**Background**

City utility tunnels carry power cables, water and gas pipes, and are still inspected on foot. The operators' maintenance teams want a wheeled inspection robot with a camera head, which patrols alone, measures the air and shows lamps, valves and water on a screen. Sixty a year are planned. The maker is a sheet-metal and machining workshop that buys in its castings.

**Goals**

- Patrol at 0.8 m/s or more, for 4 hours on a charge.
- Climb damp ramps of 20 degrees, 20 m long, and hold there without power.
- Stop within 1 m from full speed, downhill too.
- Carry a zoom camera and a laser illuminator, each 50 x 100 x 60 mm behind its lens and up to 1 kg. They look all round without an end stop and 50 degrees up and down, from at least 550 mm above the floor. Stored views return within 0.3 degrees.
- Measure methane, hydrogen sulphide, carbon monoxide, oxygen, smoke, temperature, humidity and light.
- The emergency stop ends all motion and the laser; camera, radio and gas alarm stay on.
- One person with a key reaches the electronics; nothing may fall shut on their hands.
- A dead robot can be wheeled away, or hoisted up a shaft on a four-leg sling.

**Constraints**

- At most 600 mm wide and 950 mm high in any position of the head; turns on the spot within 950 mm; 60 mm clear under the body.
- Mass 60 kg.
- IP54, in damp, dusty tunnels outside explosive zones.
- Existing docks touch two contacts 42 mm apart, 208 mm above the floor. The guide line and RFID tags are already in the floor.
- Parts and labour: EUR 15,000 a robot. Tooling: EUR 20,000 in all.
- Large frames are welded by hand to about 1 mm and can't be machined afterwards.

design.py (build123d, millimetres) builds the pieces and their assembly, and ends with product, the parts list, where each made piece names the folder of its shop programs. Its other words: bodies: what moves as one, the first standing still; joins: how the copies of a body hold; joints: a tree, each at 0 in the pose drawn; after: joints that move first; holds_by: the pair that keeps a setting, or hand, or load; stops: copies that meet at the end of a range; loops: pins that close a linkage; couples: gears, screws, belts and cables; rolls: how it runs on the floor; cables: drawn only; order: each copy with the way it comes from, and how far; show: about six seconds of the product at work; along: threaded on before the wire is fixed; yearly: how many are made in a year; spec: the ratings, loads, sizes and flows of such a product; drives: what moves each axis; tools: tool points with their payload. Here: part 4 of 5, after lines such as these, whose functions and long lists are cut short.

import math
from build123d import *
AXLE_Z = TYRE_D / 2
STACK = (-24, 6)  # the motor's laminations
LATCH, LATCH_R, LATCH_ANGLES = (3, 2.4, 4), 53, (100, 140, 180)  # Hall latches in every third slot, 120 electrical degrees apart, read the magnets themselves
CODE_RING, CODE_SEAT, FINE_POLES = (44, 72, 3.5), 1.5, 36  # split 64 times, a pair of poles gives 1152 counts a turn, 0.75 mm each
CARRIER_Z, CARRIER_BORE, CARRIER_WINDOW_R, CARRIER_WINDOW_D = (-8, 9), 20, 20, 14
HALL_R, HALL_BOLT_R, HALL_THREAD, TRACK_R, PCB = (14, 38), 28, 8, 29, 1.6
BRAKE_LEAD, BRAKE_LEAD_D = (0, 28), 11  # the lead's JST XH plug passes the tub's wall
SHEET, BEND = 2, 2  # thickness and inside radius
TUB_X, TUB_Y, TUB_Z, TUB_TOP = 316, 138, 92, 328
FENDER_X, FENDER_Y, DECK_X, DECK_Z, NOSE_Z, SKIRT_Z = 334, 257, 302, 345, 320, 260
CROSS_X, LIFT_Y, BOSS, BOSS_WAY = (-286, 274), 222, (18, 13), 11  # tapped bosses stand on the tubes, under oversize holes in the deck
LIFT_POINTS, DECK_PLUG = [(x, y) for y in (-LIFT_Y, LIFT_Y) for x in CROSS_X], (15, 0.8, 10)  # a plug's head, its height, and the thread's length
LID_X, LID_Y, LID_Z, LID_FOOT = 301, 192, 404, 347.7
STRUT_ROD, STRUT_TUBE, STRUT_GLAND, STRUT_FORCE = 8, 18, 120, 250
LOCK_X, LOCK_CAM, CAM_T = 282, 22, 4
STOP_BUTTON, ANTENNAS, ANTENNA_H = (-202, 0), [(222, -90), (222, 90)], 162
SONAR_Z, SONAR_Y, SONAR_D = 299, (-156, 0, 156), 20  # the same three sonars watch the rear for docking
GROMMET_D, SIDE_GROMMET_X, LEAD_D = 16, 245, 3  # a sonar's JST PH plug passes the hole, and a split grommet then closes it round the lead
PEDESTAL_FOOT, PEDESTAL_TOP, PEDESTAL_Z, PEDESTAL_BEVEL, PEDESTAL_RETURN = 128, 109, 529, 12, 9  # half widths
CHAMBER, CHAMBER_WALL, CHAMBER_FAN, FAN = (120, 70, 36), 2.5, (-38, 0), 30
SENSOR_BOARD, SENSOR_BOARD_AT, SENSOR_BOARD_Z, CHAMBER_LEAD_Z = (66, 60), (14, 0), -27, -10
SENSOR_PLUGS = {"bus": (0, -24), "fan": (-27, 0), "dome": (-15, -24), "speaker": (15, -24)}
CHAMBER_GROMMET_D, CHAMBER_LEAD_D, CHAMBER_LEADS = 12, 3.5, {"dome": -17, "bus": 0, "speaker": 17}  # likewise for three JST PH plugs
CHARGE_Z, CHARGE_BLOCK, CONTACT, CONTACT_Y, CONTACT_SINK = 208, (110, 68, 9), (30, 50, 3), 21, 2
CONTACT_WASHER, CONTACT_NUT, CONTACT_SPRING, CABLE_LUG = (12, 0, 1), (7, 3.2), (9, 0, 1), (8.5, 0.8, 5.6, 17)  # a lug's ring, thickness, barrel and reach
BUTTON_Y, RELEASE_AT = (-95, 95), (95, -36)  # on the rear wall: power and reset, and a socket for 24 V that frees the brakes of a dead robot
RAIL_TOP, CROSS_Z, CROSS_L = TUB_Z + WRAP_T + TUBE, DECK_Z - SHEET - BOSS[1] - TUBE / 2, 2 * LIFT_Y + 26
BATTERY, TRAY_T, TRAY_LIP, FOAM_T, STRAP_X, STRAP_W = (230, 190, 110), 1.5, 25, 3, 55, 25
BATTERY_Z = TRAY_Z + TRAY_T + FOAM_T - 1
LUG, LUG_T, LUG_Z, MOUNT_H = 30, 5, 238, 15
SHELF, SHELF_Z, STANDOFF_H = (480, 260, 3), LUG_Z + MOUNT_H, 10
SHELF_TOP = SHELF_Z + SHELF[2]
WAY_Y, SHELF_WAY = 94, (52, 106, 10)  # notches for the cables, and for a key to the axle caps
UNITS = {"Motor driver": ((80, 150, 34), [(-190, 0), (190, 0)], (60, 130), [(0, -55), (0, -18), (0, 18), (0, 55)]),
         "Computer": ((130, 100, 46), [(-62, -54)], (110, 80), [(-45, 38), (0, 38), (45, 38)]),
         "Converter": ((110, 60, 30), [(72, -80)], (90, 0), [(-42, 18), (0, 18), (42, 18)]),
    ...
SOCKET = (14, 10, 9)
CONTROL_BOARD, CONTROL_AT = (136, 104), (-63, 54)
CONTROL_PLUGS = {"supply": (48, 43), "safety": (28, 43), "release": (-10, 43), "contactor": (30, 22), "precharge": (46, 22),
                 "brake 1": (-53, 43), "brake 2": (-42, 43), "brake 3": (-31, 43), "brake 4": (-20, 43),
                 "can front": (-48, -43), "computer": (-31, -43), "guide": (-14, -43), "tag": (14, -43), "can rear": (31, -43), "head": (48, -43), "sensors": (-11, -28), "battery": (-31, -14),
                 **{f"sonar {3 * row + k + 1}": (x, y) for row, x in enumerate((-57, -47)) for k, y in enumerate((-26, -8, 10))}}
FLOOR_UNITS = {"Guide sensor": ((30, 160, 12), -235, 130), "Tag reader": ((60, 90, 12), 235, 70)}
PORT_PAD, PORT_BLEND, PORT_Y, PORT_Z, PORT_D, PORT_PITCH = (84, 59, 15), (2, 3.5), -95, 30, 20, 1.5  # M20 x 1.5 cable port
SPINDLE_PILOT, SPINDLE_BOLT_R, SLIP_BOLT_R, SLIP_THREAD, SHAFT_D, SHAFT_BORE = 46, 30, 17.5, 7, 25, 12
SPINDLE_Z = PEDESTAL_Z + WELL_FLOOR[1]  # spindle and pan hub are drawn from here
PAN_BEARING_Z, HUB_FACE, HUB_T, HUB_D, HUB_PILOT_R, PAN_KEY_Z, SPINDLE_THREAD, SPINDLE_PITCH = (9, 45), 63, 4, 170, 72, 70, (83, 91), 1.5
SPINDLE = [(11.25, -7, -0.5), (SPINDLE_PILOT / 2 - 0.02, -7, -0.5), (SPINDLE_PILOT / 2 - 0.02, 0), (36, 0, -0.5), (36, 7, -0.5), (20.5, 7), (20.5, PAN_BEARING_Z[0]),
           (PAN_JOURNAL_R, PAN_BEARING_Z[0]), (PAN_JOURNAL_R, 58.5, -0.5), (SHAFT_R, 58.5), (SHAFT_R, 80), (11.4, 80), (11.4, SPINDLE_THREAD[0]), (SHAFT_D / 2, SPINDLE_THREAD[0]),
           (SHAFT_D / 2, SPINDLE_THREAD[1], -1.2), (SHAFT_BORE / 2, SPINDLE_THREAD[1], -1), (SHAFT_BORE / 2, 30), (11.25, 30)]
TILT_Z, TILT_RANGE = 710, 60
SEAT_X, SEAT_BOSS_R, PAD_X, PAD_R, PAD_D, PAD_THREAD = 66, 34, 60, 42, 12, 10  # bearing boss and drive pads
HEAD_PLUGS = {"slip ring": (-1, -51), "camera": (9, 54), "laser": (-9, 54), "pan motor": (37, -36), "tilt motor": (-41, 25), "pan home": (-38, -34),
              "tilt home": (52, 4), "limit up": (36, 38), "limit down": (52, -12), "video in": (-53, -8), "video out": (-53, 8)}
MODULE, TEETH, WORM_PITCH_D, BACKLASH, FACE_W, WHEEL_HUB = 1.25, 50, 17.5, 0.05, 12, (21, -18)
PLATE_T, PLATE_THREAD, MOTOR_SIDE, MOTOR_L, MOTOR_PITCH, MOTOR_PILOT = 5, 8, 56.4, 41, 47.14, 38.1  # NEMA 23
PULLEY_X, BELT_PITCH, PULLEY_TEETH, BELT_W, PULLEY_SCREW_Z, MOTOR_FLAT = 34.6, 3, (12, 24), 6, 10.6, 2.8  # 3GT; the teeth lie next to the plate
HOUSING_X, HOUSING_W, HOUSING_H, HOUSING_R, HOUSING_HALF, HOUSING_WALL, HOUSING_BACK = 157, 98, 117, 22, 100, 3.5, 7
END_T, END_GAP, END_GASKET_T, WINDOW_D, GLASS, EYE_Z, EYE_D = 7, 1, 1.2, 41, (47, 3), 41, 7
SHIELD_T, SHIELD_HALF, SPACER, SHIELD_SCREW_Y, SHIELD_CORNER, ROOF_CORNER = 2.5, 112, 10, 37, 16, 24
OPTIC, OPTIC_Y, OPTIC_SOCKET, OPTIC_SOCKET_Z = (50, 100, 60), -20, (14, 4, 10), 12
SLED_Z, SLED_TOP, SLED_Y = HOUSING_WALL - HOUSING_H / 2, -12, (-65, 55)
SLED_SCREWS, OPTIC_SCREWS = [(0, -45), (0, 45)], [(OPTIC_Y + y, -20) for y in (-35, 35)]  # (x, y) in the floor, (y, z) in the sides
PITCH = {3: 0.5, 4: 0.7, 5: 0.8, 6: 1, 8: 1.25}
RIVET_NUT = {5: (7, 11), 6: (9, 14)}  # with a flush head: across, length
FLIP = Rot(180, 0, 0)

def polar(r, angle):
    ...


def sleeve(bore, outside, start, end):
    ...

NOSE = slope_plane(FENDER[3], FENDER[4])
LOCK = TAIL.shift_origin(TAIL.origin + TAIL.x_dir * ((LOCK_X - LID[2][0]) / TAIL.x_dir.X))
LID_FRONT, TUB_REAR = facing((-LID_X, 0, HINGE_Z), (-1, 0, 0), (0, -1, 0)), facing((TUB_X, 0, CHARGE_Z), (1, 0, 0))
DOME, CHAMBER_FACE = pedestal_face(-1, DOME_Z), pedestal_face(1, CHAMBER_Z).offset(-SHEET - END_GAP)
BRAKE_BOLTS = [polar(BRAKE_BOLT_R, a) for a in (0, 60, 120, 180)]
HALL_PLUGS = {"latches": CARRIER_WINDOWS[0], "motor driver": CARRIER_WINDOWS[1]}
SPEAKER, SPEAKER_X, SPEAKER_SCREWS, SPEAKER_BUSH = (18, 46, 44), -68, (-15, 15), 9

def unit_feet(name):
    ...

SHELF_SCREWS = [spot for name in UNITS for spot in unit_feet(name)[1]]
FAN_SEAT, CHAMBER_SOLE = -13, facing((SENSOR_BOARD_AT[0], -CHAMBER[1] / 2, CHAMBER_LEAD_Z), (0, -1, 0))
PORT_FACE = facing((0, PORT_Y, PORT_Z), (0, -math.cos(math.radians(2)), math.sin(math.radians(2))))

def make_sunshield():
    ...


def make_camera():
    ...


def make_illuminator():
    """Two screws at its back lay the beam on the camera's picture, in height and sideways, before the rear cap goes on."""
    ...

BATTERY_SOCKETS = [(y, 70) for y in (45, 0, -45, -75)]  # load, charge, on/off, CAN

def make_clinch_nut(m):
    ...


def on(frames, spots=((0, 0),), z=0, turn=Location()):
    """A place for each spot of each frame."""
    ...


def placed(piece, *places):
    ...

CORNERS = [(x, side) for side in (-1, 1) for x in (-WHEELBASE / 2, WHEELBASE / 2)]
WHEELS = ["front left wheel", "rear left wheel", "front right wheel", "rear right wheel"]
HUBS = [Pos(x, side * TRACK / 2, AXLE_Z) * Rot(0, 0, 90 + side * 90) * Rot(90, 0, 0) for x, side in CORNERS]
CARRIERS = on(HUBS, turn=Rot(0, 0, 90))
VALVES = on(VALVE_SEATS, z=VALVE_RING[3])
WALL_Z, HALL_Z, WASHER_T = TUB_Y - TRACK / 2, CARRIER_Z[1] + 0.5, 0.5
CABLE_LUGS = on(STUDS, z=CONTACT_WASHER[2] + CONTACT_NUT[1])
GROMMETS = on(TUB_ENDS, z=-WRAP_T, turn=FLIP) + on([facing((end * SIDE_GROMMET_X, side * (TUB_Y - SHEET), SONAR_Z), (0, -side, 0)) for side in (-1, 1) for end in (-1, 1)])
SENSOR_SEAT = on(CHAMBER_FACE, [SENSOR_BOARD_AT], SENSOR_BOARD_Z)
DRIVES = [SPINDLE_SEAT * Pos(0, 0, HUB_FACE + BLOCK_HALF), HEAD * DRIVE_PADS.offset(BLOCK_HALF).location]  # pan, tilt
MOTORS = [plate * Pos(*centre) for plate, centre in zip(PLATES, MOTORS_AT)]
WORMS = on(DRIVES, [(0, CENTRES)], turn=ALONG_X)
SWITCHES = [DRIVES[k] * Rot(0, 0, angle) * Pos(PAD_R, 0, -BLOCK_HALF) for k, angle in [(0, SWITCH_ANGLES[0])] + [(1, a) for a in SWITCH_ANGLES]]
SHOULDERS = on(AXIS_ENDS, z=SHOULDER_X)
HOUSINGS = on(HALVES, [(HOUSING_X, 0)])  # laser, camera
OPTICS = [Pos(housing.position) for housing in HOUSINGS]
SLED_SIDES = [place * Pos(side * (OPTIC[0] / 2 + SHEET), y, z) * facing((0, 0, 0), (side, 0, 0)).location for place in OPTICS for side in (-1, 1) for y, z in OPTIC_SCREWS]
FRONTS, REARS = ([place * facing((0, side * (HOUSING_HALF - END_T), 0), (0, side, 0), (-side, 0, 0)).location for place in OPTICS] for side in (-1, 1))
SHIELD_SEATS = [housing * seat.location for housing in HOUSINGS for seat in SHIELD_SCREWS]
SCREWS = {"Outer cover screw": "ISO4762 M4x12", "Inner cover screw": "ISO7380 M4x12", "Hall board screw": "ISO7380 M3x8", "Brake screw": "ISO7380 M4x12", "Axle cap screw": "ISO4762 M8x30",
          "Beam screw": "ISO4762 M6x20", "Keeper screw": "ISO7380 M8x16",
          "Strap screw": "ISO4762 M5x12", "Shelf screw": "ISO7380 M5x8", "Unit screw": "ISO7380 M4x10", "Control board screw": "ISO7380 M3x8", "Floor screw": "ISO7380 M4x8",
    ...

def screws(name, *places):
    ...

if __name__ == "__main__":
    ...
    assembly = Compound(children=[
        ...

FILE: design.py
        *placed(make_clinch_nut(4), on(OPTICS, SLED_SCREWS, SLED_Z + SHEET)),  # Sled nut
        *screws("Sled screw", on(OPTICS, SLED_SCREWS, -HOUSING_H / 2, FLIP)),  # Sled screw
        OPTICS[0] * make_illuminator(),  # Illuminator-1
        OPTICS[1] * make_camera(),  # Camera-1
        *screws("Optic screw", SLED_SIDES),  # Optic screw
        *placed(sleeve(3.2, 6, 0, SPACER), SHIELD_SEATS),  # Spacer
        *placed(make_sunshield(), HOUSINGS),  # Sunshield
        *screws("Shield screw", on(SHIELD_SEATS, z=SPACER + SHIELD_T)),  # Shield screw
    ])


# ---------------------------------------------------------------- the product
def copies(counts, k=0):
    """The k-th set of copies, each piece with so many in a set."""
    return [f"{name}-{k * count + i + 1}" for name, count in counts.items() for i in range(count)]


def some(name, count=1, k=0):
    return copies({name: count}, k)


def one(k, *names):
    return [f"{name}-{k + 1}" for name in names]


def point(frame, x=0, y=0, z=0):
    return [round(v, 3) for v in ((frame.location if isinstance(frame, Plane) else frame) * Pos(x, y, z)).position]


def way(frame, x=0, y=0, z=1):
    return [round((b - a) / 1000, 5) for a, b in zip(point(frame), point(frame, 1000 * x, 1000 * y, 1000 * z))]


def put(names, direction=None, travel=30, **more):
    return {"put": [names] if isinstance(names, str) else names, **({"from": direction, "travel": travel} if direction else {}), **more}


def group(name, *steps):
    return {"group": name, "steps": list(steps)}


def thread(male, d, pitch, start, end):
    return {"male": male, "d": d, "pitch": pitch, "from": list(start), "to": list(end)}


def feet(spots, m, z0, z1):
    return [thread(False, m, PITCH[m], (*s, z0), (*s, z1)) for s in spots]


def stem(male, d, pitch, z0, z1):
    return [thread(male, d, pitch, (0, 0, z0), (0, 0, z1))]


def bought(name, finish=None, material=None, grams=None, threads=None):
    return {key: value for key, value in dict(bought=name, finish=finish, material=material, grams=grams, threads=threads).items() if value}


WHITE, BEIGE, BLACK = "#f3f4f6 paint", "#bdbb9f paint", "black plastic"
STEEL, SHEET_ALU, BAR_ALU = "mild steel S235", "aluminium 5052-H32", "aluminium 6061-T6"
MADE = [(STEEL, WHITE, "Tub wrap, Left tub side, Right tub side, Frame rail, Cross tube, Tapped boss, Battery tray, Shelf lug, Strut pad"),
        (STEEL, "zinc steel", "Axle cap, Battery strap, Keeper, Pan motor plate, Tilt motor plate"),
        (SHEET_ALU, WHITE, "Fender wrap, Fender skirt, Lid wrap, Lid side, Lid rib, Lid sill, Pedestal side, Pedestal front, Pedestal back, Pedestal top, Pedestal foot, Well collar"),
        (SHEET_ALU, "aluminium", "Shelf, Sled"), (SHEET_ALU, BEIGE, "Sunshield"),
        (BAR_ALU, "aluminium", "Rim, Outer cover, Inner cover, Stator carrier, Axle beam, Worm block"),
        (BAR_ALU, BEIGE, "Pan hub, Shoulder, Laser front, Camera front, Rear cap"), ("aluminium 6063-T6", BEIGE, "Housing"),
        ("aluminium A356", BEIGE, "Head base, Head half"), ("steel C45", "zinc steel", "Axle, Tilt shaft"), ("steel C45", "steel", "Pan spindle, Pan spacer"),
        ("alloy steel 42CrMo4", "steel", "Worm"), ("copper", "nickel", "Charge contact"),
        ("acetal (POM)", BLACK, "Charge block"), ("PA12", "grey plastic", "Gas chamber"), ("foam", "dark grey rubber", "Lid gasket, Tub seal, Battery pad, Well gasket"),
        ("rubber EPDM", "black rubber", "End gasket, Chamber gasket, Speaker gasket"), ("FR4", "green plastic", "Control board, Head board, Hall board, Sensor board")]
STANDARD = {**SCREWS, "Deck nut": "CLINCH M5", "Charge block nut": "CLINCH M4", "Nose hinge nut": "CLINCH M4", "Lid hinge nut": "CLINCH M4", "Sled nut": "CLINCH M4",
            "Hall board washer": "NYLON M3", "Contact nut": "ISO4032 M4", "Standoff": "STANDOFF M3x10", "Chamber insert": "INSERT M3x6", "Head washer": "ISO7089 M8",
            "Head nut": "ISO7040 M8", "Block washer": "ISO7089 M4", "Brake washer": "ISO7089 M4", "Flag pin": "ISO2338 4x18", "Seam dowel": "ISO2338 4x16",
            "Housing dowel": "ISO2338 4x16", "Lid buffer": "FOOT 12x5", "Beam washer": "ISO7089 M6", "Brake ring": "ORING 80x2",
            **{f"{place} bearing {side}": f"BEARING {size}" for place, size in (("Wheel", 6203), ("Tilt", 6005), ("Worm", 608)) for side in ("inner", "outer")}}
HUB_MOTOR, BRAKE = "frameless outer-rotor motor 48 V 300 W, 124 x 30, 30 poles, with Hall latches", "enclosed spring-applied brake 24 V 18 W 20 N m, IP65, with stainless friction faces"
STEPPER, STRUT_NAME = "stepper motor NEMA 23, 24 V 2 A 0.55 N m", f"gas spring {STRUT_ROD}/{STRUT_TUBE}, {STRUT_FORCE} N, with eyes, damped both ways over its whole stroke"
HINGE, LOCK_NAME = "stainless butt hinge 104 x 58", "quarter-turn lock M19 with detent, for a wing key"
STOP_NAME, ANTENNA, DOME_NAME = "emergency stop switch 22 mm, two NC contacts 24 V 6 A", "antenna 2.4 and 5 GHz on a bulkhead socket", "light sensor under a dome, 5 V 0.1 W"
OPTIC_THREADS = [thread(False, 3, PITCH[3], (side * OPTIC[0] / 2, *spot), (side * (OPTIC[0] / 2 - 6), *spot)) for side in (-1, 1) for spot in OPTIC_SCREWS]
BOUGHT = {"Grommet": bought("split grommet 16 x 3, for walls of 1.5 to 2", "black rubber", "rubber EPDM"), "Chamber grommet": bought("split grommet 12 x 3.5", "black rubber", "rubber EPDM"),
          "Tube plug": bought("ribbed plug for square tube 25 x 1.5", BLACK, "LDPE"),
          "Deck plug": bought("blanking screw M8 with a flat head", "#f3f4f6 plastic", "PA6", None, stem(True, 8, PITCH[8], 0, -DECK_PLUG[2])),
          "Contact sleeve": bought("brass spacer 8 x 4.2 x 7", "brass", "brass"), "Contact washer": bought("brass washer ISO 7093 M4", "brass", "brass"),
          "Cable lug": bought("tinned ring terminal M4, 2.5 mm2", "nickel", "copper"), "Lug washer": bought("conical washer DIN 6796 M4, drawn flat", "zinc steel", "steel"),
          "Worm wheel": bought(f"throated worm wheel, module {MODULE}, {TEETH} teeth, for a right-hand worm of {WORM_PITCH_D}, CuSn12, bore {SHAFT_D} with keyway", "bronze", "phosphor bronze"),
          "Carrier key": bought("parallel key DIN 6885 A 6x6x14", "steel", "steel C45"),
          "Key": bought("parallel key DIN 6885 A 8x7x16", "steel", "steel C45"),
          "Stator": bought(HUB_MOTOR, "steel", "steel", 900), "Winding": bought(HUB_MOTOR, "copper", "copper", 100),
          "Magnet ring": bought(HUB_MOTOR, "blackened steel", "steel", 470), "Hall latch": bought(HUB_MOTOR, BLACK, "PBT-GF30", 0.1),
          "Code ring": bought(f"encoder magnet ring 72 x 44, {FINE_POLES} poles", BLACK, "ferrite", 25),
          "Wheel shim": bought("shim 17x24x0.5, chosen for 0.1 of end play", "steel", "steel"), "Worm shim": bought("shim 17x22x0.5, chosen to take up the worm's end play", "steel", "steel"),
          "Tyre": bought("tubeless tyre 276 x 72 on a 6 inch rim", "black rubber", "rubber NR", 850),
          "Valve": bought("bent tyre valve M6", "brass", "brass", 10, stem(True, 6, 1, 0, -7)), "Valve cap": bought("valve cap", BLACK, "PP", 0.5),
          "Valve ring": bought("sealing ring DIN 7603 6x8x1", "aluminium", "aluminium"),
          "Wheel seal": bought("lip seal 17x28x6", "black rubber", "rubber NBR"), "Pan seal": bought("lip seal 75x90x8", "black rubber", "rubber NBR"),
          "Tilt seal": bought("lip seal 25x42x7", "black rubber", "rubber NBR"), "Brake seal": bought("lip seal 50x58x4", "black rubber", "rubber NBR"),
          "Brake": bought(BRAKE, "blackened steel", "steel", 1000, feet(BRAKE_BOLTS, 4, 0, 10)), "Brake disc": bought(BRAKE, "dark grey plastic", "friction lining", 45),
          "Guide sensor": bought("optical line sensor with its own light, 24 V 1 W, reads at 60 to 120 mm", BLACK, "ABS", 110, feet([(0, s * FLOOR_UNITS["Guide sensor"][2] / 2) for s in (-1, 1)], 4, 0, -9)),
          "Tag reader": bought("RFID tag reader 24 V 2 W", BLACK, "ABS", 100, feet([(0, s * FLOOR_UNITS["Tag reader"][2] / 2) for s in (-1, 1)], 4, 0, -9)),
          "Push button": bought("push button 19 mm, 24 V 2 A", "stainless steel", "stainless steel 304", 20, stem(True, 19, 1, 0, -28)),
          "Release socket": bought("panel socket 19 mm, two poles 24 V 5 A, with a sealing cap", BLACK, "PA6", 12, stem(True, 19, 1, 0, -20)),
          "Button nut": bought("panel nut M19x1", "nickel", "brass", 4, stem(False, 19, 1, 0, 4)), "Lock nut": bought("panel nut M19x1", "nickel", "brass", 4, stem(False, 19, 1, 0, 4)),
          "Panel nut": bought("panel nut M22x1.5", BLACK, "PA6", 2, stem(False, 22, 1.5, 0, 5)), "Antenna nut": bought("panel nut M16x1", "nickel", "brass", 4, stem(False, 16, 1, 0, 4)),
          "Battery": bought("lithium battery pack 48 V 20 Ah with BMS protection, thermistor, shunt and CAN", "#27457a plastic", "ABS", 7000),
          **{name: bought(f"knurled rivet nut M{m}, flush head", "zinc steel", "steel", None, stem(False, m, PITCH[m], 0, -RIVET_NUT[m][1])) for name, m in (("Strap nut", 5), ("Beam nut", 6))},
          "Rubber mount": bought("rubber mount 20 x 15, M5", "black rubber", "rubber NR", 14, stem(True, 5, 0.8, 0, -8) + stem(False, 5, 0.8, MOUNT_H, MOUNT_H - 7)),
          **{name: bought(rating, finish, "aluminium", grams, feet(unit_feet(name)[0], 4, 0, 9)) for name, rating, finish, grams in (
              ("Motor driver", "dual brushless motor driver 48 V 2 x 15 A, CAN", "dark grey paint", 450), ("Computer", "fanless computer 24 V 25 W", "dark grey paint", 750),
              ("Converter", "DC-DC converter 48 V to 24 V 240 W", "aluminium", 320), ("Router", "wireless router with Ethernet switch 24 V 6 W", "#2f5d9e paint", 230),
              ("Contactor", "contactor 48 V 50 A with a mirror contact, coil 24 V 3 W", BLACK, 190), ("Fuse holder", "three-way fuse holder with a negative bar, fuses 58 V, 40 A, 15 A and 10 A", BLACK, 90),
              ("Precharge relay", "precharge relay 48 V with a resistor of 47 ohm, coil 24 V 0.5 W", BLACK, 50),
              ("Safety relay", "two-channel safety relay 24 V 2 W, contacts 8 A, with cross-fault and reset monitoring", "#e0b91c plastic", 160))},
          "Sonar": bought("ultrasonic sensor 5 V 0.2 W in a rubber sleeve", "#eeeeee plastic", "TPE", 12),
          "Edge guard": bought("clip-on edge guard for 2 mm sheet", BLACK, "PVC"), "Vent filter": bought("self-adhesive water-repellent filter vent 34 x 36, IP54", "dark grey plastic", "PET"),
          "Nose leaf": bought(HINGE, WHITE, "stainless steel 304"), "Lid leaf": bought(HINGE, WHITE, "stainless steel 304"),
          "Strut rod": bought(STRUT_NAME, "chrome", "steel", 105), "Strut tube": bought(STRUT_NAME, "black paint", "steel", 140),
          "Sleeve nut": bought("flanged sleeve nut M6, 10 x 24", "zinc steel", "steel", 14, stem(False, 6, 1, 0, 16)),
          "Lock body": bought(LOCK_NAME, "chrome", "zinc", 25, stem(True, 19, 1, 0, -18)),
          "Lock plug": bought(LOCK_NAME, "chrome", "zinc", 20, stem(False, 5, 0.8, 0.2 - LOCK_CAM - CAM_T, 10 - LOCK_CAM - CAM_T)),
          "Lock cam": bought("bevelled double cam 48 x 19 x 4 for a quarter-turn lock", "zinc steel", "steel"),
          "Stop button": bought(STOP_NAME, "chrome", "zinc", 55, stem(True, 22, 1.5, 0, -40)), "Stop mushroom": bought(STOP_NAME, "#c0202c plastic", "PC", 8),
          "Antenna foot": bought(ANTENNA, "nickel", "brass", 70, stem(True, 16, 1, 0, -14)), "Antenna rod": bought(ANTENNA, BLACK, "ABS", 15), "Antenna tip": bought(ANTENNA, "nickel", "aluminium", 8),
          "Dome base": bought(DOME_NAME, BLACK, "ABS", 25, stem(True, 22, 1.5, 0, -14)), "Dome": bought(DOME_NAME, "#e4e8ee plastic", "HDPE", 8),
          "Fan": bought("fan 30 x 10, 5 V 0.5 W", BLACK, "PBT-GF30", 8), "Speaker": bought("waterproof speaker with amplifier 5 V 3 W", BLACK, "ABS", 45, feet([(0, y) for y in SPEAKER_SCREWS], 4, 0, 8)),
          "Port plug": bought("blanking plug M20x1.5", BLACK, "PA6", 4, stem(True, PORT_D, PORT_PITCH, 0, -7)),
          "Slip ring": bought("capsule slip ring 22 mm, 18 ways 2 A, for Ethernet", BLACK, "PBT-GF30", 45),
          "Pan bearing inner": bought("ball bearing 6007-2RS", "steel", "steel", 55), "Pan bearing outer": bought("ball bearing 6007-2RS", "steel", "steel", 100),
          "Spindle nut": bought("lock nut KM5, M25x1.5", "steel", "steel", 25, stem(False, SHAFT_D, SPINDLE_PITCH, 0, 7)),
          "Stepper": bought(STEPPER, "black paint", "steel", 370), "Stepper rotor": bought(STEPPER, "steel", "steel", 100),
          **{name: bought(f"3GT pulley, {teeth} teeth", "aluminium", "aluminium", None, [thread(False, 3, 0.5, (7, 0, PULLEY_SCREW_Z), (3, 0, PULLEY_SCREW_Z))])
             for name, teeth in zip(("Motor pulley", "Worm pulley"), PULLEY_TEETH)},
          "Belt": bought("3GT toothed belt 144 x 6", "black rubber", "rubber CR"), "Home switch": bought("inductive proximity switch 24 V 10 mA, 4 mm", "#d9822b plastic", "PBT-GF30", 4),
          "Stop pin": bought("hardened dowel ISO 8734 6x24", "steel", "hardened steel"), "Dog pin": bought("hardened dowel ISO 8734 6x18", "steel", "hardened steel"),
          "Access plug": bought("rubber blanking plug 12.5", "black rubber", "rubber EPDM"),
          "Support ring": bought("support ring 25x32x2, chosen to take up the shaft's end play", "steel", "steel"), "Spacer": bought("spacer 6 x 3.2 x 10", "aluminium", "aluminium"),
          "Laser window": bought("coated window 47 x 3", "#1d1668 plastic", "glass", 13), "Camera window": bought("coated window 47 x 3", "#14121c plastic", "glass", 13),
          "Photocell": bought("photocell 7 mm, 5 V", BLACK, "PC", 1),
          "Illuminator": bought("infrared laser illuminator 24 V 15 W with boresight screws", "black paint", "aluminium", 420, OPTIC_THREADS),
          "Camera": bought("30x zoom network camera 24 V 6 W", "black paint", "aluminium", 320, OPTIC_THREADS)}
PIECES = {**{name: {"folder": name.lower().replace(" ", "_"), "material": material, "finish": finish} for material, finish, names in MADE for name in names.split(", ")},
          **{name: {"bought": standard} for name, standard in STANDARD.items()}, **BOUGHT}
for name, finish in (("Lid hinge screw", WHITE), ("Strut screw", WHITE), ("Sled screw", BEIGE), ("End screw", "blackened steel"), ("Shield screw", "blackened steel"), ("Nose hinge screw", "blackened steel"), ("Contact screw", "brass"),
                     ("Contact nut", "brass"), ("Outer cover screw", "stainless steel"), ("Head bolt", "stainless steel")):
    PIECES[name]["finish"] = finish
PIECES["Pan spindle"]["threads"] = stem(True, SHAFT_D, SPINDLE_PITCH, *SPINDLE_THREAD)

SIDES = ("left", "right")
BODIES = {"base": ["Tub wrap-1"],
          **{wheel: copies({"Rim": 1, "Tyre": 1, "Magnet ring": 1, "Outer cover": 1, "Inner cover": 1, "Code ring": 1, "Wheel bearing outer": 2, "Wheel seal": 2,
                            "Outer cover screw": 6, "Inner cover screw": 6, "Valve": 1, "Valve ring": 1, "Valve cap": 1, "Brake disc": 1}, k) for k, wheel in enumerate(WHEELS)},
          "lid": copies({"Lid wrap": 1, "Lid side": 2, "Lid rib": 2, "Lid sill": 1, "Lid leaf": 2, "Lid hinge screw": 4, "Lid hinge nut": 4, "Lock body": 1, "Lock nut": 1, "Stop button": 1, "Stop mushroom": 1,
                         "Panel nut": 2, "Antenna foot": 2, "Antenna rod": 2, "Antenna tip": 2, "Antenna nut": 2, "Pedestal side": 2, "Pedestal front": 1, "Pedestal back": 1, "Pedestal top": 1,
                         "Pedestal foot": 1, "Pedestal screw": 6, "Dome base": 1, "Dome": 1, "Gas chamber": 1, "Chamber gasket": 1, "Well collar": 1, "Well gasket": 1, "Access plug": 1,
                         "Chamber insert": 4, "Chamber grommet": 3, "Sensor board": 1, "Sensor board screw": 4, "Fan": 1,
                         "Fan screw": 2, "Chamber screw": 4, "Vent filter": 2, "Speaker": 1, "Speaker gasket": 1, "Speaker screw": 2, "Head base": 1, "Port plug": 1, "Head washer": 4, "Head bolt": 4, "Head nut": 4, "Pan seal": 1,
                         "Pan spindle": 1, "Spindle screw": 4, "Slip ring": 1, "Slip ring screw": 3, "Pan bearing inner": 2, "Pan spacer": 1, "Spindle nut": 1, "Key": 1, "Worm wheel": 1, "Flag pin": 1})
          + copies({"Sleeve nut": 2, "Strut screw": 2}, 1),
          "lock": one(0, "Lock plug", "Lock cam", "Cam screw"),
          **{f"{side} strut {part}": one(k, f"Strut {part}") for k, side in enumerate(SIDES) for part in ("rod", "tube")},
          "head": copies({"Pan hub": 1, "Pan bearing outer": 2, "Worm block": 2, "Block screw": 4, "Block washer": 4, "Worm bearing outer": 4, "Worm shim": 2, "Pan motor plate": 1, "Tilt motor plate": 1, "Plate screw": 8,
                          "Stepper": 2, "Motor screw": 8, "Belt": 2, "Home switch": 4, "Switch screw": 4, "Head half": 2, "Seam dowel": 1, "Stop pin": 2, "Seam screw": 4, "Neck screw": 4,
                          "Head board": 1, "Head board screw": 5, "Tilt bearing outer": 2, "Tilt seal": 2}),
          "housings": copies({"Tilt shaft": 1, "Tilt bearing inner": 2, "Support ring": 1, "Dog pin": 1, "Housing dowel": 2, "Shoulder": 2, "Shoulder screw": 8, "Key screw": 2, "Housing": 2, "Laser front": 1, "Camera front": 1,
                              "Laser window": 1, "Camera window": 1, "Photocell": 1, "Rear cap": 2, "End gasket": 4, "End screw": 16, "Sled": 2, "Sled nut": 4, "Sled screw": 4, "Illuminator": 1,
                              "Camera": 1, "Optic screw": 8, "Spacer": 8, "Sunshield": 2, "Shield screw": 8}) + one(1, "Worm wheel", "Flag pin") + some("Key", 4)[1:]}
AXES = ("pan", "tilt")
for k, axis in enumerate(AXES):
    BODIES[f"{axis} worm"] = copies({"Worm": 1, "Worm bearing inner": 2, "Worm pulley": 1}, k) + some("Pulley screw", 2, k)[1:]
    BODIES[f"{axis} rotor"] = one(k, "Stepper rotor", "Motor pulley") + some("Pulley screw", 2, k)[:1]


def joined(how, firsts, seconds):
    """Each of the firsts to its second, or all to one."""
    return [[a, seconds if isinstance(seconds, str) else seconds[k], how] for k, a in enumerate(firsts)]


def twice(names):
    return [name for name in names for _ in range(2)]


TUB_SIDES, COVERS = ["Left tub side-1", "Right tub side-1"], [name for k in range(4) for name in one(k, "Outer cover", "Inner cover")]
# The tub and frame are MIG welded, the aluminium shells TIG welded and ground flush.
# Threadlocker goes on the spindle nut, the set screws and every screw in the wheels and the head; it is not listed
# Sealant lies under wheel covers, charge block, floor sensors, pedestal and shoulders, on the tub's flanges and in their corners, in both seams of the head, under the head bolts
# and the sleds' screws, under the keeper and the brakes' washers, and round the leads in the axles; the sensor board is varnished round its cells; neither is listed
# Worms and worm wheels are packed with a tacky PAO worm-gear grease, which stays on them inside the sealed head; it is not listed
# Of each bearing one ring is pressed, with a mandrel on that ring before the shaft goes in; the other slides, and on the locating bearing of a wheel or worm it is set with retaining compound.
# Bearing rings, seals and clinch nuts are drawn at their nominal sizes
JOINS = [
    *joined("weld", TUB_SIDES + some("Frame rail", 2), "Tub wrap-1"), *joined("weld", twice(some("Cross tube", 2)), TUB_SIDES * 2),
    *joined("weld", some("Tapped boss", 6), some("Cross tube", 2) * 2 + twice(["Cross tube-2"])), *joined("weld", some("Frame rail", 2), "Battery tray-1"), *joined("weld", some("Shelf lug", 4), twice(TUB_SIDES)),
    *joined("weld", some("Fender skirt", 2), "Fender wrap-1"), *joined("weld", some("Strut pad", 2), TUB_SIDES), *joined("press", some("Tube plug", 4), some("Cross tube", 2) * 2),
    *joined("weld", copies({"Lid side": 2, "Lid rib": 2, "Lid sill": 1}), "Lid wrap-1"), *joined("weld", some("Lid side", 2), "Lid sill-1"),
    *[join for side in some("Pedestal side", 2) for join in joined("weld", one(0, "Pedestal front", "Pedestal back", "Pedestal top", "Pedestal foot"), side)],
    *joined("press", some("Deck nut", 8), twice(twice(TUB_SIDES))), *joined("press", some("Charge block nut", 4), "Tub wrap-1"), *joined("press", some("Standoff", 6), "Shelf-1"),
    *joined("press", copies({"Nose hinge nut": 4, "Sonar": 6}), "Fender wrap-1"), *joined("press", some("Lid hinge nut", 4), "Lid wrap-1"), *joined("press", some("Sled nut", 4), twice(some("Sled", 2))),
    *joined("press", some("Grommet", 6), twice(["Tub wrap-1"] + TUB_SIDES)), *joined("press", copies({"Chamber insert": 4, "Chamber grommet": 3}), "Gas chamber-1"),
    *joined("crimp", some("Beam nut", 8), twice(some("Frame rail", 2)) * 2), *joined("press", some("Brake seal", 4), some("Brake", 4)),
    *joined("crimp", some("Strap nut", 4), twice(some("Frame rail", 2))), ["Lid gasket-1", "Fender wrap-1", "glue"], ["Battery pad-1", "Battery tray-1", "glue"],
    ["Edge guard-1", "Fender wrap-1", "clamp"], *joined("glue", some("Vent filter", 2), "Pedestal back-1"),
    *joined("glue", copies({"Tub seal": 2, "Lid buffer": 2}), "Fender wrap-1"), ["Well collar-1", "Pedestal top-1", "weld"], ["Well gasket-1", "Well collar-1", "glue"], ["Access plug-1", "Pedestal top-1", "press"],
    *joined("press", some("Stator carrier", 4), some("Axle", 4)), *joined("press", some("Stator", 4), some("Stator carrier", 4)), *joined("glue", some("Magnet ring", 4), some("Rim", 4)),
    *joined("glue", some("Code ring", 4), some("Outer cover", 4)), *joined("press", some("Tyre", 4), some("Rim", 4)), *joined("press", some("Valve cap", 4), some("Valve", 4)),
    *joined("press", some("Wheel bearing outer", 8), COVERS), *joined("press", some("Wheel seal", 8), COVERS),
    *joined("glue", some("Wheel bearing inner", 8)[::2], some("Axle", 4)), *joined("glue", some("Worm bearing outer", 4)[::2], some("Worm block", 2)),
    ["Pan seal-1", "Head base-1", "press"], *joined("press", some("Pan bearing outer", 2), "Pan hub-1"),
    *joined("press", some("Flag pin", 2), some("Worm wheel", 2)), ["Dog pin-1", "Worm wheel-2", "press"], *joined("press", some("Worm bearing inner", 4), twice(some("Worm", 2))),
    *joined("press", some("Housing dowel", 2), some("Shoulder", 2)), *joined("press", copies({"Seam dowel": 1, "Stop pin": 2}), "Head half-1"),
    *joined("press", copies({"Tilt bearing outer": 2, "Tilt seal": 2}), some("Head half", 2) * 2),
    *joined("glue", one(0, "Laser window", "Photocell", "Camera window"), ["Laser front-1", "Laser front-1", "Camera front-1"])]

ABOVE, BELOW, AHEAD, BEHIND, LEFT, RIGHT = [0, 0, 1], [0, 0, -1], [-1, 0, 0], [1, 0, 0], [0, -1, 0], [0, 1, 0]


def bearing(place, k):
    return one(k, f"{place} bearing inner", f"{place} bearing outer")

def wheel_steps(k):
    out, back = way(HUBS[k]), way(HUBS[k], z=-1)
    return [group(f"stator {k + 1}", put(one(k, "Axle")), put(one(k, "Carrier key"), ABOVE, 20), put(one(k, "Stator carrier"), out, 70),
                  put(copies({"Stator": 1, "Winding": 2, "Hall latch": 3}, k), back, 120), put(some("Hall board washer", 3, k), out, 40), put(one(k, "Hall board"), out, 40),
                  put(some("Hall board screw", 3, k), out, 40), put(one(k, "Wheel shim"), out)),
            group(f"outer cover {k + 1}", put(one(k, "Outer cover")), put(bearing("Wheel", 2 * k), back), put(one(2 * k, "Wheel seal"), out), put(one(k, "Code ring"), back)),
            group(f"inner cover {k + 1}", put(one(k, "Inner cover")), put(bearing("Wheel", 2 * k + 1), out), put(one(2 * k + 1, "Wheel seal"), back)),
            group(WHEELS[k], put(one(k, "Rim")), put(one(k, "Magnet ring"), back, 50), put(f"@outer cover {k + 1}", out, 40), put(some("Outer cover screw", 6, k), out, 40),
                  put(one(k, "Valve ring"), out), put(one(k, "Valve"), out, 20, lead=1, at=point(VALVES[k])),
                  put(f"@stator {k + 1}", back, 90), put(f"@inner cover {k + 1}", back, 90), put(some("Inner cover screw", 6, k), back, 90),
                  put(one(k, "Valve cap"), way(VALVES[k], 1, 0, 0), 8), put(one(k, "Tyre"), in_place="opened")),
            group(f"brake {k + 1}", put(one(k, "Brake", "Brake disc")), put(one(k, "Brake seal"), out), put(one(k, "Brake ring"), back)),
            # The caps are drawn tight first, then the beam, which its two axles have placed, and last the brakes.
            put(f"@brake {k + 1}", out, 60), *[put(some(name, 4, k), path=[[0, 20 * back[1], 0], [0, 0, 25], [0, 35 * back[1], 0], [0, 0, 200]]) for name in ("Brake washer", "Brake screw")], put(f"@{WHEELS[k]}", out, 120),
            *[put(names, path=[[0, 0, lift], [0, 40 * back[1], 0], [0, 0, 200]]) for names, lift in ((one(k, "Axle cap"), 25), (some("Axle cap screw", 4, k), 45))]]


def drive_steps(k):
    out, back, side = way(WORMS[k]), way(WORMS[k], z=-1), way(WORMS[k], 1, 0, 0)
    return [group(f"{AXES[k]} worm shaft", put(one(k, "Worm")), put(bearing("Worm", 2 * k), back), put(bearing("Worm", 2 * k + 1), out)),
            group(f"{AXES[k]} drive", put(one(k, "Worm block")), put(some("Block washer", 2, k), way(DRIVES[k])), put(one(k, "Worm shim"), out, 80),
                  put(f"@{AXES[k]} worm shaft", out, 80), put(f"{AXES[k].title()} motor plate-1", out), put(some("Plate screw", 4, k), out),
                  put(one(k, "Stepper", "Stepper rotor"), back, 70), put(some("Motor screw", 4, k), back, 60), put(one(k, "Motor pulley", "Worm pulley"), out),
                  put(some("Pulley screw", 2, k), side, 30), put(one(k, "Belt"), in_place="wound")),
            group(f"{AXES[k]} wheel", put(one(k, "Worm wheel")), put(one(k, "Flag pin") + ["Dog pin-1"] * k, way(DRIVES[k], z=-1)))]


def housing_steps(k, optic):
    out, back, front = way(SHOULDERS[k]), way(SHOULDERS[k], z=-1), ("Laser", "Camera")[k]
    return [group(f"{front} plate", put(f"{front} front-1"), put([f"{front} window-1"] + ["Photocell-1"] * (k == 0), RIGHT, 15)),
            group(f"{front} sled", put(one(k, "Sled")), put(some("Sled nut", 2, k), ABOVE, 10), put(optic, ABOVE, 50),
                  put(some("Optic screw", 2, 2 * k), AHEAD, 15), put(some("Optic screw", 2, 2 * k + 1), BEHIND, 15)),
            group(f"{front} housing", put(one(k, "Shoulder")), put(one(k, "Housing dowel"), out), put(one(k, "Housing"), out), put(some("Shoulder screw", 4, k), back),
                  put(some("Spacer", 4, k)[::2], out, 15), put(some("Spacer", 4, k)[1::2], ABOVE, 15), put(one(k, "Sunshield"), [0.6 * out[0], 0, 0.8], 130),
                  put(some("Shield screw", 4, k)[::2], out), put(some("Shield screw", 4, k)[1::2], ABOVE))]


def optic_steps(k):
    """The open tube goes onto the shaft and its leads are drawn out to the rear; the optic is slid in and plugged, and the caps come last."""
    front = ("Laser", "Camera")[k]
    return [put(f"@{front} housing", way(SHOULDERS[k]), 40), put(one(k, "Key screw"), BELOW, 45), put(f"@{front} sled", RIGHT, 200), put(some("Sled screw", 2, k), BELOW, 15),
            put(one(k, "End gasket"), LEFT, 25), put(f"@{front} plate", LEFT, 30), put(some("End screw", 4, k), LEFT, 30),
            put(one(k + 2, "End gasket"), RIGHT, 25), put(one(k, "Rear cap"), RIGHT, 30), put(some("End screw", 4, k + 2), RIGHT, 30)]


ORDER = [
    put("Tub wrap-1"),
    group("frame", put("Battery tray-1"), put("Frame rail-1", LEFT), put("Frame rail-2", RIGHT)),
    put("@frame", ABOVE, 250), put(TUB_SIDES[0], LEFT), put(TUB_SIDES[1], RIGHT), put(some("Shelf lug", 4), ABOVE, 150), put("Strut pad-1", RIGHT), put("Strut pad-2", LEFT),
    put(some("Deck nut", 8), BELOW, 10), put(some("Cross tube", 2), LEFT, CROSS_L), put(some("Tapped boss", 6), ABOVE),
    put(some("Tube plug", 2), LEFT), put(some("Tube plug", 2, 1), RIGHT), put(copies({"Strap nut": 4, "Beam nut": 8}), path=[[0, 0, 40], [-20, 0, 0], [0, 0, 200]]), put(some("Charge block nut", 4), AHEAD, 10),
    *[put(some(name, count), path=[[0, 0, 40], [-20, 0, 0], [0, 0, 200]]) for name, count in (("Axle beam", 2), ("Beam washer", 8), ("Beam screw", 8))],
    *[step for k in range(4) for step in wheel_steps(k)],
    put(one(0, "Guide sensor", "Tag reader"), BELOW), put(some("Floor screw", 4), ABOVE),
    group("charge contacts", put("Charge block-1"), put(some("Charge contact", 2), BEHIND, 10), put(some("Contact screw", 2), BEHIND),
          *[put(some(name, 2), AHEAD) for name in ("Contact sleeve", "Contact washer", "Contact nut")]),
    put("@charge contacts", BEHIND), put(some("Charge block screw", 4), BEHIND), *[put(names, AHEAD, 70) for names in (some("Cable lug", 2), some("Lug washer", 2), some("Contact nut", 2, 1))],
    put(copies({"Push button": 2, "Release socket": 1}), BEHIND, 40), put(some("Button nut", 3), AHEAD, 70),
    put("Battery pad-1", ABOVE, 230), put("Battery-1", ABOVE, 230), put(some("Battery strap", 2), ABOVE, 230), put(some("Strap screw", 4), ABOVE), put(some("Rubber mount", 4), ABOVE),
    group("electronics", put("Shelf-1"), put(some("Standoff", 6), BELOW, 15), put("Control board-1", ABOVE), put(some("Control board screw", 6), ABOVE),
          put(copies({name: len(unit[1]) for name, unit in UNITS.items()}), ABOVE), put(some("Unit screw", len(SHELF_SCREWS)), BELOW)),
    put("@electronics", ABOVE, 100), put(some("Shelf screw", 4), ABOVE),
    group("fender shell", put("Fender wrap-1"), put("Fender skirt-1", LEFT), put("Fender skirt-2", RIGHT), put(some("Nose hinge nut", 4), way(NOSE, z=-1), 10),
          put(some("Tub seal", 2), BELOW, 100), put("Edge guard-1", BEHIND, 15), put(copies({"Lid gasket": 1, "Lid buffer": 2}), ABOVE, 60)),
    put("@fender shell", ABOVE, 130), put(copies({"Deck screw": 8, "Deck plug": 4}), ABOVE), put("Keeper-1", ABOVE), put(some("Keeper screw", 2), ABOVE, 60),
    # Each sonar goes in plug first; its grommet is laid round the lead and pushed home from inside, through the hatch.
    put(some("Sonar", 3), AHEAD), put(some("Sonar", 3, 1), BEHIND),
    *[put(one(k, "Grommet"), path=[[-6 * end, 0, 0], [0, 0, -10], [-73 * end, 0, 0], [0, 0, 100]]) for k, end in enumerate((-1, 1))],
    *[put(one(k, "Grommet"), path=[way(GROMMETS[k], z=20), [-math.copysign(20, GROMMETS[k].position.X), 0, 0], [0, 0, 100]]) for k in range(2, 6)],
    *drive_steps(0), *drive_steps(1),
    group("pan hub", put("Pan hub-1"), put(bearing("Pan", 0), BELOW), put("Pan spacer-1", ABOVE, 60), put(bearing("Pan", 1), ABOVE)),
    group("pan axis", put("Pan spindle-1"), put("@pan hub", ABOVE, 100), put("Key-1", path=[[5, 0, 0], [0, 0, 50]]),
          put("Home switch-1", ABOVE), put("Switch screw-1", ABOVE), put("@pan wheel", ABOVE, 50), put("Spindle nut-1", ABOVE), put("@pan drive", path=[[0, 3, 0], [0, 0, 50]]),
          put(some("Block screw", 2), ABOVE), put("Slip ring-1", BELOW, 50), put(some("Slip ring screw", 3), BELOW)),
    group("tilt shaft", put("Tilt shaft-1"), put("Key-3", BELOW, 15), put("@tilt wheel", BEHIND, 90), put("Support ring-1", BEHIND, 60)),
    group("drive half", put("Head half-1"), put(bearing("Tilt", 0), AHEAD, 90), put(copies({"Stop pin": 2, "Seam dowel": 1}), AHEAD, 90),
          put(some("Home switch", 4)[1:], AHEAD, 70), put(some("Switch screw", 4)[1:], AHEAD, 70), put("@tilt shaft", AHEAD, 130), put("Tilt seal-1", BEHIND, 40),
          put("@tilt drive", path=[[-3, -3, 0], [-200, 0, 0]]), put(some("Block screw", 2, 1), AHEAD, 70)),
    group("board half", put("Head half-2"), put(bearing("Tilt", 1), BEHIND, 90), put("Tilt seal-2", AHEAD), put("Head board-1", BEHIND, 70), put(some("Head board screw", 5), BEHIND, 70)),
    group("head foot", put("Head base-1"), put("Pan seal-1", ABOVE), put("Port plug-1", way(PORT_FACE), 20)),
    *housing_steps(0, "Illuminator-1"), *housing_steps(1, "Camera-1"),
    group("pan-tilt head", put("@pan axis"), put("@drive half", BEHIND, 220), put("@board half", AHEAD, 130), put(some("Seam screw", 2), BEHIND, 90), put(some("Seam screw", 2, 1), AHEAD, 90),
          put(some("Neck screw", 4), BELOW), put("@head foot", BELOW, 90), put(some("Spindle screw", 4), BELOW), put(["Key-2", "Key-4"], BELOW, 15),
          *optic_steps(0), *optic_steps(1)),
    group("gas sensor", put("Gas chamber-1"), put(copies({"Chamber insert": 4, "Sensor board": 1, "Fan": 1}), way(CHAMBER_FACE), 40),
          put(copies({"Sensor board screw": 4, "Fan screw": 2}), way(CHAMBER_FACE), 40), put("Chamber gasket-1", way(CHAMBER_FACE), 10),
          put(some("Chamber grommet", 3), way(CHAMBER_FACE, y=-1, z=0), 10)),
    group("pedestal", put("Pedestal side-1"), put(one(0, "Pedestal top", "Pedestal foot"), RIGHT, 60), put("Pedestal side-2", RIGHT, 60), put("Pedestal front-1", way(DOME)),
          put("Pedestal back-1", way(CHAMBER_FACE)), put("Well collar-1", ABOVE), put(some("Vent filter", 2), way(CHAMBER_FACE, z=-1), 15), put(one(0, "Dome base", "Dome"), way(DOME)), put("Panel nut-2", way(DOME, z=-1), 20),
          put("@gas sensor", path=[[-25, 0, 0], [0, 0, -120]]), put(some("Chamber screw", 4), way(CHAMBER_FACE)), put("Speaker gasket-1", ABOVE), put("Speaker-1", ABOVE), put(some("Speaker screw", 2), BELOW),
          put("Well gasket-1", ABOVE), put("Access plug-1", BELOW, 15), put("@pan-tilt head", ABOVE, 60), put(some("Head washer", 4), ABOVE, 15), put(some("Head bolt", 4), ABOVE, 35), put(some("Head nut", 4), BELOW, 20)),
    group("lid", put("Lid wrap-1"), put(some("Lid rib", 2), BELOW, 60), put("Lid side-1", LEFT), put("Lid side-2", RIGHT), put("Lid sill-1", BELOW), put(some("Lid hinge nut", 4), BEHIND, 8),
          put(one(0, "Lock body", "Lock plug"), way(LOCK), 40), put("Lock nut-1", way(LOCK, z=-1), 28), put("Lock cam-1", way(LOCK, z=-1), 10), put("Cam screw-1", way(LOCK, z=-1), 15),
          put(copies({"Stop button": 1, "Stop mushroom": 1}), ABOVE, 50), put("Panel nut-1", BELOW, 50), put(copies({"Antenna foot": 2, "Antenna rod": 2, "Antenna tip": 2}), ABOVE),
          put(some("Antenna nut", 2), BELOW), put("@pedestal", ABOVE, 20), put(some("Pedestal screw", 6), BELOW),
          put(copies({"Strut rod": 2, "Strut tube": 2}), BELOW, 60), put(some("Sleeve nut", 4)[::2], RIGHT, 35), put(some("Sleeve nut", 4)[1::2], LEFT, 35),
          put("Strut screw-3", LEFT, 20), put("Strut screw-4", RIGHT, 20)),
    # The lid is hung open and unlocked, with its springs at full length; here it is lowered shut
    put("@lid", path=[[0, 0, 60], [40, 0, 0], [0, 0, 150]]),
    put(copies({"Lid leaf": 2, "Nose leaf": 2}), AHEAD), put(some("Lid hinge screw", 4), AHEAD), put(some("Nose hinge screw", 4), way(NOSE), 15),
    put("Strut screw-1", LEFT, 20), put("Strut screw-2", RIGHT, 20)]


def cable(d, colour, *runs):
    """A cable along corners that are rounded to four diameters where there is room. Each run is a body and its corners."""
    corners = [(body, Vector(*p)) for body, *points in runs for p in points]
    legs = [b - a for (_, a), (_, b) in zip(corners, corners[1:])]
    through = [(*corners[0], legs[0])]
    for k, (body, p) in enumerate(corners[1:-1]):
        room = min(legs[k].length * (0.49 if k else 0.95), legs[k + 1].length * (0.49 if k < len(legs) - 2 else 0.95))
        cut = min(4 * d * math.tan(math.radians(legs[k].get_angle(legs[k + 1])) / 2), room)
        through += [(body, p - legs[k].normalized() * cut, legs[k]), (body, p + legs[k + 1].normalized() * cut, legs[k + 1])] if cut > 0.2 else [(body, p, legs[k])]
    through.append((*corners[-1], legs[-1]))
    return {"d": d, "finish": f"{colour} rubber", "through": [[body, [round(v, 2) for v in p], [round(v, 3) for v in leg.normalized()]] for body, p, leg in through]}


def socket(name, k, copy=0, aside=0):
    size, places, _, sockets = UNITS[name]
    return places[copy][0] + sockets[k][0] + aside, places[copy][1] + sockets[k][1], SHELF_TOP + size[2] + SOCKET[2]


def plug(name):
    return CONTROL_AT[0] + CONTROL_PLUGS[name][0], CONTROL_AT[1] + CONTROL_PLUGS[name][1], SHELF_Z + STANDOFF_H + PCB


def rise(end, z):
    return end, (*end[:2], z)


def drop(end, z):
    return rise(end, z)[::-1]


def link(d, colour, a, b, z):
    """From socket to socket over the shelf."""
    return cable(d, colour, ("base", *rise(a, z), *drop(b, z)))


def battery_socket(k, aside=0):
    return BATTERY[0] / 2 + 10, BATTERY_SOCKETS[k][0] + aside, BATTERY_Z + BATTERY_SOCKETS[k][1]


def head_plug(name, x=PCB - PAD_X):
    return x, HEAD_PLUGS[name][0], TILT_Z + HEAD_PLUGS[name][1]


def into_lid(d, colour, start, y, *in_lid):
    """From the shelf forward to the hinges, round a slack loop, and back under the lid."""
    return cable(d, colour, ("base", *rise(start, 356), (-200, y, 356), (-234, y, 340), (-234, y, 275), (-266, y, 275), (-266, y, 312)), ("lid", (-236, y, 385), *in_lid))


def wheel_cables(k):
    """Three phase cores of 1.5 mm2 from the winding and the sensor cable share the axle's bore; the latches' lead ends on the Hall board."""
    (x, side), hub, window, latch = CORNERS[k], HUBS[k], -CARRIER_WINDOW_R, LATCH_ANGLES[1]

    def to_driver(u, v):
        y = side * (WAY_Y - 8 + v)
        return (point(hub, u, v, -60), (x - side * u, side * (68 + v), AXLE_Z + v), (x - side * u, y, SHELF_Z - 20), (x - side * u, y, 326 + v),
                *drop(socket("Motor driver", 3 * (side > 0), x > 0, -side * u), 326 + v))
    return [*[cable(2.4, colour, ("base", point(hub, u, -39.5, -26.5), point(hub, u, -33, -26.5), point(hub, u, -20, -18.5), point(hub, u, -1.2, -18.5), *to_driver(u, -1.2)))
              for colour, u in (("yellow", -2.5), ("green", 0), ("blue", 2.5))],
            cable(3, "black", ("base", point(hub, 0, window, HALL_Z), point(hub, 0, window, -12), point(hub, 0, 1.8, -14), *to_driver(0, 1.8))),
            cable(1.2, "grey", ("base", *[point(hub, *polar(r, latch), z) for r, z in ((LATCH_R, STACK[0]), (LATCH_R, -28), (34, -28))],
                                *[point(CARRIERS[k], *HALL_PLUGS["latches"], z) for z in (-16, HALL_Z)])),
            cable(3, "grey", ("base", point(hub, *BRAKE_LEAD, WALL_Z), (x, side * (WAY_Y + 7), AXLE_Z + BRAKE_LEAD[1]), (x, side * (WAY_Y + 7), 330 + 3 * k), *drop(plug(f"brake {k + 1}"), 330 + 3 * k)))]


def sonar_cables(end):
    """Through the grommets in the tub's end and sides, and under the cross tube."""
    x, z, first = end * (FENDER_X - 13), 325 + 8 * end, 1 + 3 * (end > 0)
    ways = [[(end * SIDE_GROMMET_X, y, SONAR_Z), (end * SIDE_GROMMET_X, 0.68 * y, SONAR_Z), (end * 215, 0.45 * y, z)] if y else
            [(CROSS_X[end > 0] - end * 19, 0, SONAR_Z), (end * 232, 24, z), (end * 200, 55, z)] for y in SONAR_Y]
    return [cable(LEAD_D, "black", ("base", (x, y, SONAR_Z), *corners, *[(120, corners[-1][1], z)] * (end > 0), *drop(plug(f"sonar {first + k}"), z))) for k, (y, corners) in enumerate(zip(SONAR_Y, ways))]


def housing_cable(k, colour, name, y, socket_z):
    """From the head board into the tilt shaft's slot, along its bore, and in a loop behind the optic to its socket."""
    side, back = 1 - 2 * k, OPTIC_Y + OPTIC[1] / 2 + OPTIC_SOCKET[1]
    beside, middle = side * (HOUSING_X - OPTIC[0] / 2 - 9), side * HOUSING_X
    return cable(4, colour, ("head", head_plug(name), head_plug(name, -38), (-22, 4 * y, TILT_Z + 50), (3 * side, y, TILT_Z + 46)),
                 ("housings", (3 * side, y, TILT_Z), (beside, y, TILT_Z), (beside, 40, TILT_Z + socket_z), (beside, 84, TILT_Z + socket_z), (middle, 84, TILT_Z + socket_z),
                  (middle, back, TILT_Z + socket_z)))


SLIP_RING_FOOT = SPINDLE_Z + SPINDLE[0][1] - 2.4
SENSOR_LEADS = {name: [*[point(CHAMBER_FACE, SENSOR_BOARD_AT[0] + u, v, CHAMBER_LEAD_Z) for v in (-48.5, -21)], point(SENSOR_SEAT[0], *SENSOR_PLUGS[name], PCB)]
                for name, u in CHAMBER_LEADS.items()}
LUG_ENDS = [point(lug, 0, CABLE_LUG[3], CABLE_LUG[2] / 2) for lug in CABLE_LUGS]  # minus, plus
# Rails, and what hangs on them:
#   48 V, 20 Ah battery -> 40 A fuse -> contactor (50 A) -> both motor drivers (2 x 15 A peak each), on single cores of 6 mm2 -> the four hub motors, on three cores of 1.5 mm2 each.
#   The precharge relay fills the drivers' capacitors through 47 ohm for a second before the contactor closes. Hall and encoder lines go in a cable of their own through each axle.
#   48 V through a 10 A fuse -> converter, 24 V 10 A -> computer (1 A), router (0.3 A) and control board (7 A, fused at 8 A).
#   24 V from the control board, each on a 1 A fuse: safety relay; guide sensor and tag reader; sensor board; head board's controller, four inductive switches and camera (0.3 A).
#   24 V through the safety relay's contacts, each on its fuse: the four brakes (0.75 A each, opened at the coil, with a fast clamp); coils of contactor and precharge relay;
#   both stepper drivers (1 A a phase, 1.8 A for seconds) and the illuminator (2 A).
#   The stop button's two contacts go on four cores to the safety relay's two channels. It drops wheels, brakes, pan, tilt and laser; the reset button works only while the contactor's
#   mirror contact shows it open. Computer, radio, camera and gas sensors stay on; pan and tilt are homed anew.
#   24 V from outside on the release socket frees the four brakes of a dead robot; silicon diodes keep it from the drives, and a bleed resistor holds the empty socket at 0 V.
#   5 V, 0.8 A on the control board: six sonars; 3.3 V: controller, inertial sensor, CAN to both drivers, battery and computer, RS485 to floor sensors, sensor board and head.
#   5 V on the sensor board: gas and smoke cells, fan, dome and speaker.
#   Ethernet: router -> computer, and router -> four ways of the slip ring -> two sockets on the head board -> tilt shaft -> camera. Ten more ways carry both 24 V rails, return and RS485.
#   The charge contacts go through a 15 A fuse to the battery's charge port, which its BMS keeps dead until the dock answers; the power button wakes the BMS, and shuts the pack off for service.
#   The BMS reports charge, cell voltages, temperature and current on CAN: the robot turns home in time, and docks again if no current flows.
# The leads go through the tilt shaft before their contacts are pushed into the plugs; in the head each has 150 mm to spare, tied back, so that the board is plugged while the halves are apart
CABLES = [
    *[cable(5, colour, ("base", battery_socket(0, u), (192 + u, *battery_socket(0, u)[1:]), (192 + u, WAY_Y, 232), (192 + u, WAY_Y, 330), *drop(socket("Fuse holder", 1, aside=u), 330)))
      for colour, u in (("red", -3), ("black", 3))],
    link(5, "red", socket("Fuse holder", 0), socket("Contactor", 1), 336), link(6, "red", socket("Fuse holder", 2), socket("Converter", 2), 322),
    *[link(5, colour, source, socket("Motor driver", 2, k, u), z) for k in (0, 1) for colour, source, u, z in (("red", socket("Contactor", 0), -3, 346), ("black", socket("Fuse holder", 3), 3, 351))],
    *[link(2.4, "red", socket("Contactor", k, aside=4), socket("Precharge relay", 2 * k), 324) for k in (0, 1)], link(3, "grey", socket("Precharge relay", 1), plug("precharge"), 328),
    link(6, "red", socket("Converter", 0), plug("supply"), 334), link(4, "red", socket("Converter", 1), socket("Computer", 2), 330), link(4, "red", socket("Converter", 1), socket("Router", 1), 318),
    link(3, "grey", socket("Contactor", 2, aside=-3), plug("contactor"), 328), link(3, "yellow", socket("Contactor", 2, aside=3), socket("Safety relay", 3), 350),
    link(6, "yellow", socket("Safety relay", 0), plug("safety"), 362), link(4, "blue", socket("Computer", 1), socket("Router", 0), 336), link(3, "grey", socket("Computer", 0), plug("computer"), 326),
    link(3, "violet", plug("can front"), socket("Motor driver", 1, 0), 316), link(3, "violet", plug("can rear"), socket("Motor driver", 1, 1), 340),
    *[lead for k in range(4) for lead in wheel_cables(k)],
    *[cable(4, "black", ("base", *rise((x, 0, TUB_Z + 12), 150), (top, 0, 200), (top, 0, z), *drop(plug(name), z)))
      for name, (_, x, _), top, z in zip(("guide", "tag"), FLOOR_UNITS.values(), (-255, 246), (320, 342))],
    cable(4, "black", ("base", *rise(LUG_ENDS[0], 168), (180, *battery_socket(1, -4)[1:]), battery_socket(1, -4))),
    cable(4, "red", ("base", *rise(LUG_ENDS[1], 168), (246, 52, 168), (246, 52, 314), *drop(socket("Fuse holder", 4), 314))),
    cable(4, "red", ("base", *rise(socket("Fuse holder", 5), 314), (166, 122, 314), (166, 122, 218), (166, *battery_socket(1, 4)[1:]), battery_socket(1, 4))),
    cable(3, "violet", ("base", battery_socket(3), (166, *battery_socket(3)[1:]), (166, -WAY_Y, 232), (166, -WAY_Y, 322), *drop(plug("battery"), 322))),
    cable(3, "grey", ("base", (TUB_X - 28, BUTTON_Y[0], CHARGE_Z), (250, BUTTON_Y[0], CHARGE_Z), (195, *battery_socket(2)[1:]), battery_socket(2))),
    cable(3, "yellow", ("base", (TUB_X - 28, BUTTON_Y[1], CHARGE_Z), (257, BUTTON_Y[1], CHARGE_Z), (257, 85, 322), (225, 70, 322), (185, 40, 350), *drop(socket("Safety relay", 2), 350))),
    cable(4, "red", ("base", point(TUB_REAR, *RELEASE_AT, -20), (252, *point(TUB_REAR, *RELEASE_AT)[1:]), (252, RELEASE_AT[0], 326), *drop(plug("release"), 326))),
    *sonar_cables(-1), *sonar_cables(1),
    into_lid(4.5, "yellow", socket("Safety relay", 1), 60, (-215, 60, 385), (-190, 45, 385), (-190, 36, 345), (*STOP_BUTTON, 345), (*STOP_BUTTON, LID_Z - 40)),
    *[into_lid(3, "black", socket("Router", 2 + 2 * k), y, (140, y, 385), (170, y, 372), *drop((x, y, LID_Z - 14), 372)) for k, (x, y) in enumerate(ANTENNAS)],
    into_lid(5, "black", plug("head"), 32, (-100, 32, 385), *drop((0, 4, SLIP_RING_FOOT), 385)),
    into_lid(5, "blue", socket("Router", 3), -32, (-100, -32, 385), *drop((0, -4, SLIP_RING_FOOT), 385)),
    into_lid(CHAMBER_LEAD_D, "grey", plug("sensors"), 46, (20, 46, 385), (50, 20, 417), *SENSOR_LEADS["bus"]),
    cable(CHAMBER_LEAD_D, "grey", ("lid", point(DOME, z=-14), point(DOME, z=-35), (-50, -20, 418), (70, -3, 417), *SENSOR_LEADS["dome"])),
    cable(CHAMBER_LEAD_D, "grey", ("lid", *rise((SPEAKER_X, 0, PEDESTAL_Z + END_GAP - SPEAKER_BUSH), 490), (-30, 30, 418), (70, 31, 417), *SENSOR_LEADS["speaker"])),
    cable(1.5, "red", ("lid", point(CHAMBER_FACE, CHAMBER_FAN[0] + 5, 0, FAN_SEAT), point(CHAMBER_FACE, CHAMBER_FAN[0] + 5, 0, -21), point(SENSOR_SEAT[0], -36, 0, 6), point(SENSOR_SEAT[0], *SENSOR_PLUGS["fan"], PCB))),
    cable(5, "black", ("head", *rise((-2, -2, SLIP_RING_FOOT + 40.4), head_plug("slip ring")[2]), head_plug("slip ring"))),
    cable(4, "blue", ("head", *rise((2.5, -0.5, SLIP_RING_FOOT + 40.4), 652), (-34, -22, 668), head_plug("video in", -38), head_plug("video in"))),
    cable(3, "black", ("head", point(MOTORS[0], z=-MOTOR_L), point(MOTORS[0], z=-MOTOR_L - 12), head_plug("pan motor", -42), head_plug("pan motor"))),
    cable(3, "black", ("head", point(MOTORS[1], z=-MOTOR_L), point(MOTORS[1], z=-MOTOR_L - 13), head_plug("tilt motor"))),
    cable(2, "grey", ("head", point(SWITCHES[0], 8, 0, 7), point(SWITCHES[0], 8, 0, 22), head_plug("pan home", -35), head_plug("pan home"))),
    *[cable(2, "grey", ("head", point(SWITCHES[k], 8, 0, 7), point(SWITCHES[k], 8, 0, 25), head_plug(name, -35), head_plug(name))) for k, name in ((1, "tilt home"), (2, "limit up"))],
    cable(2, "grey", ("head", point(SWITCHES[3], 8, -4, 3.5), point(SWITCHES[3], 8, -20, 3.5), (40, 52, TILT_Z - 8), head_plug("limit down", -35), head_plug("limit down"))),
    housing_cable(0, "black", "laser", 0, OPTIC_SOCKET_Z), housing_cable(1, "black", "camera", 2.2, OPTIC_SOCKET_Z), housing_cable(1, "blue", "video out", -2.2, -OPTIC_SOCKET_Z),
    cable(1.5, "grey", ("housings", point(FRONTS[0], 0, EYE_Z, -3), point(FRONTS[0], 0, EYE_Z, -40), point(FRONTS[0], 0, OPTIC[2] / 2, -40)))]

product = {
    "name": "Wheeled utility tunnel inspection robot",
    "yearly": 60,
    "pieces": PIECES,
    "bodies": BODIES,
    "joins": JOINS,
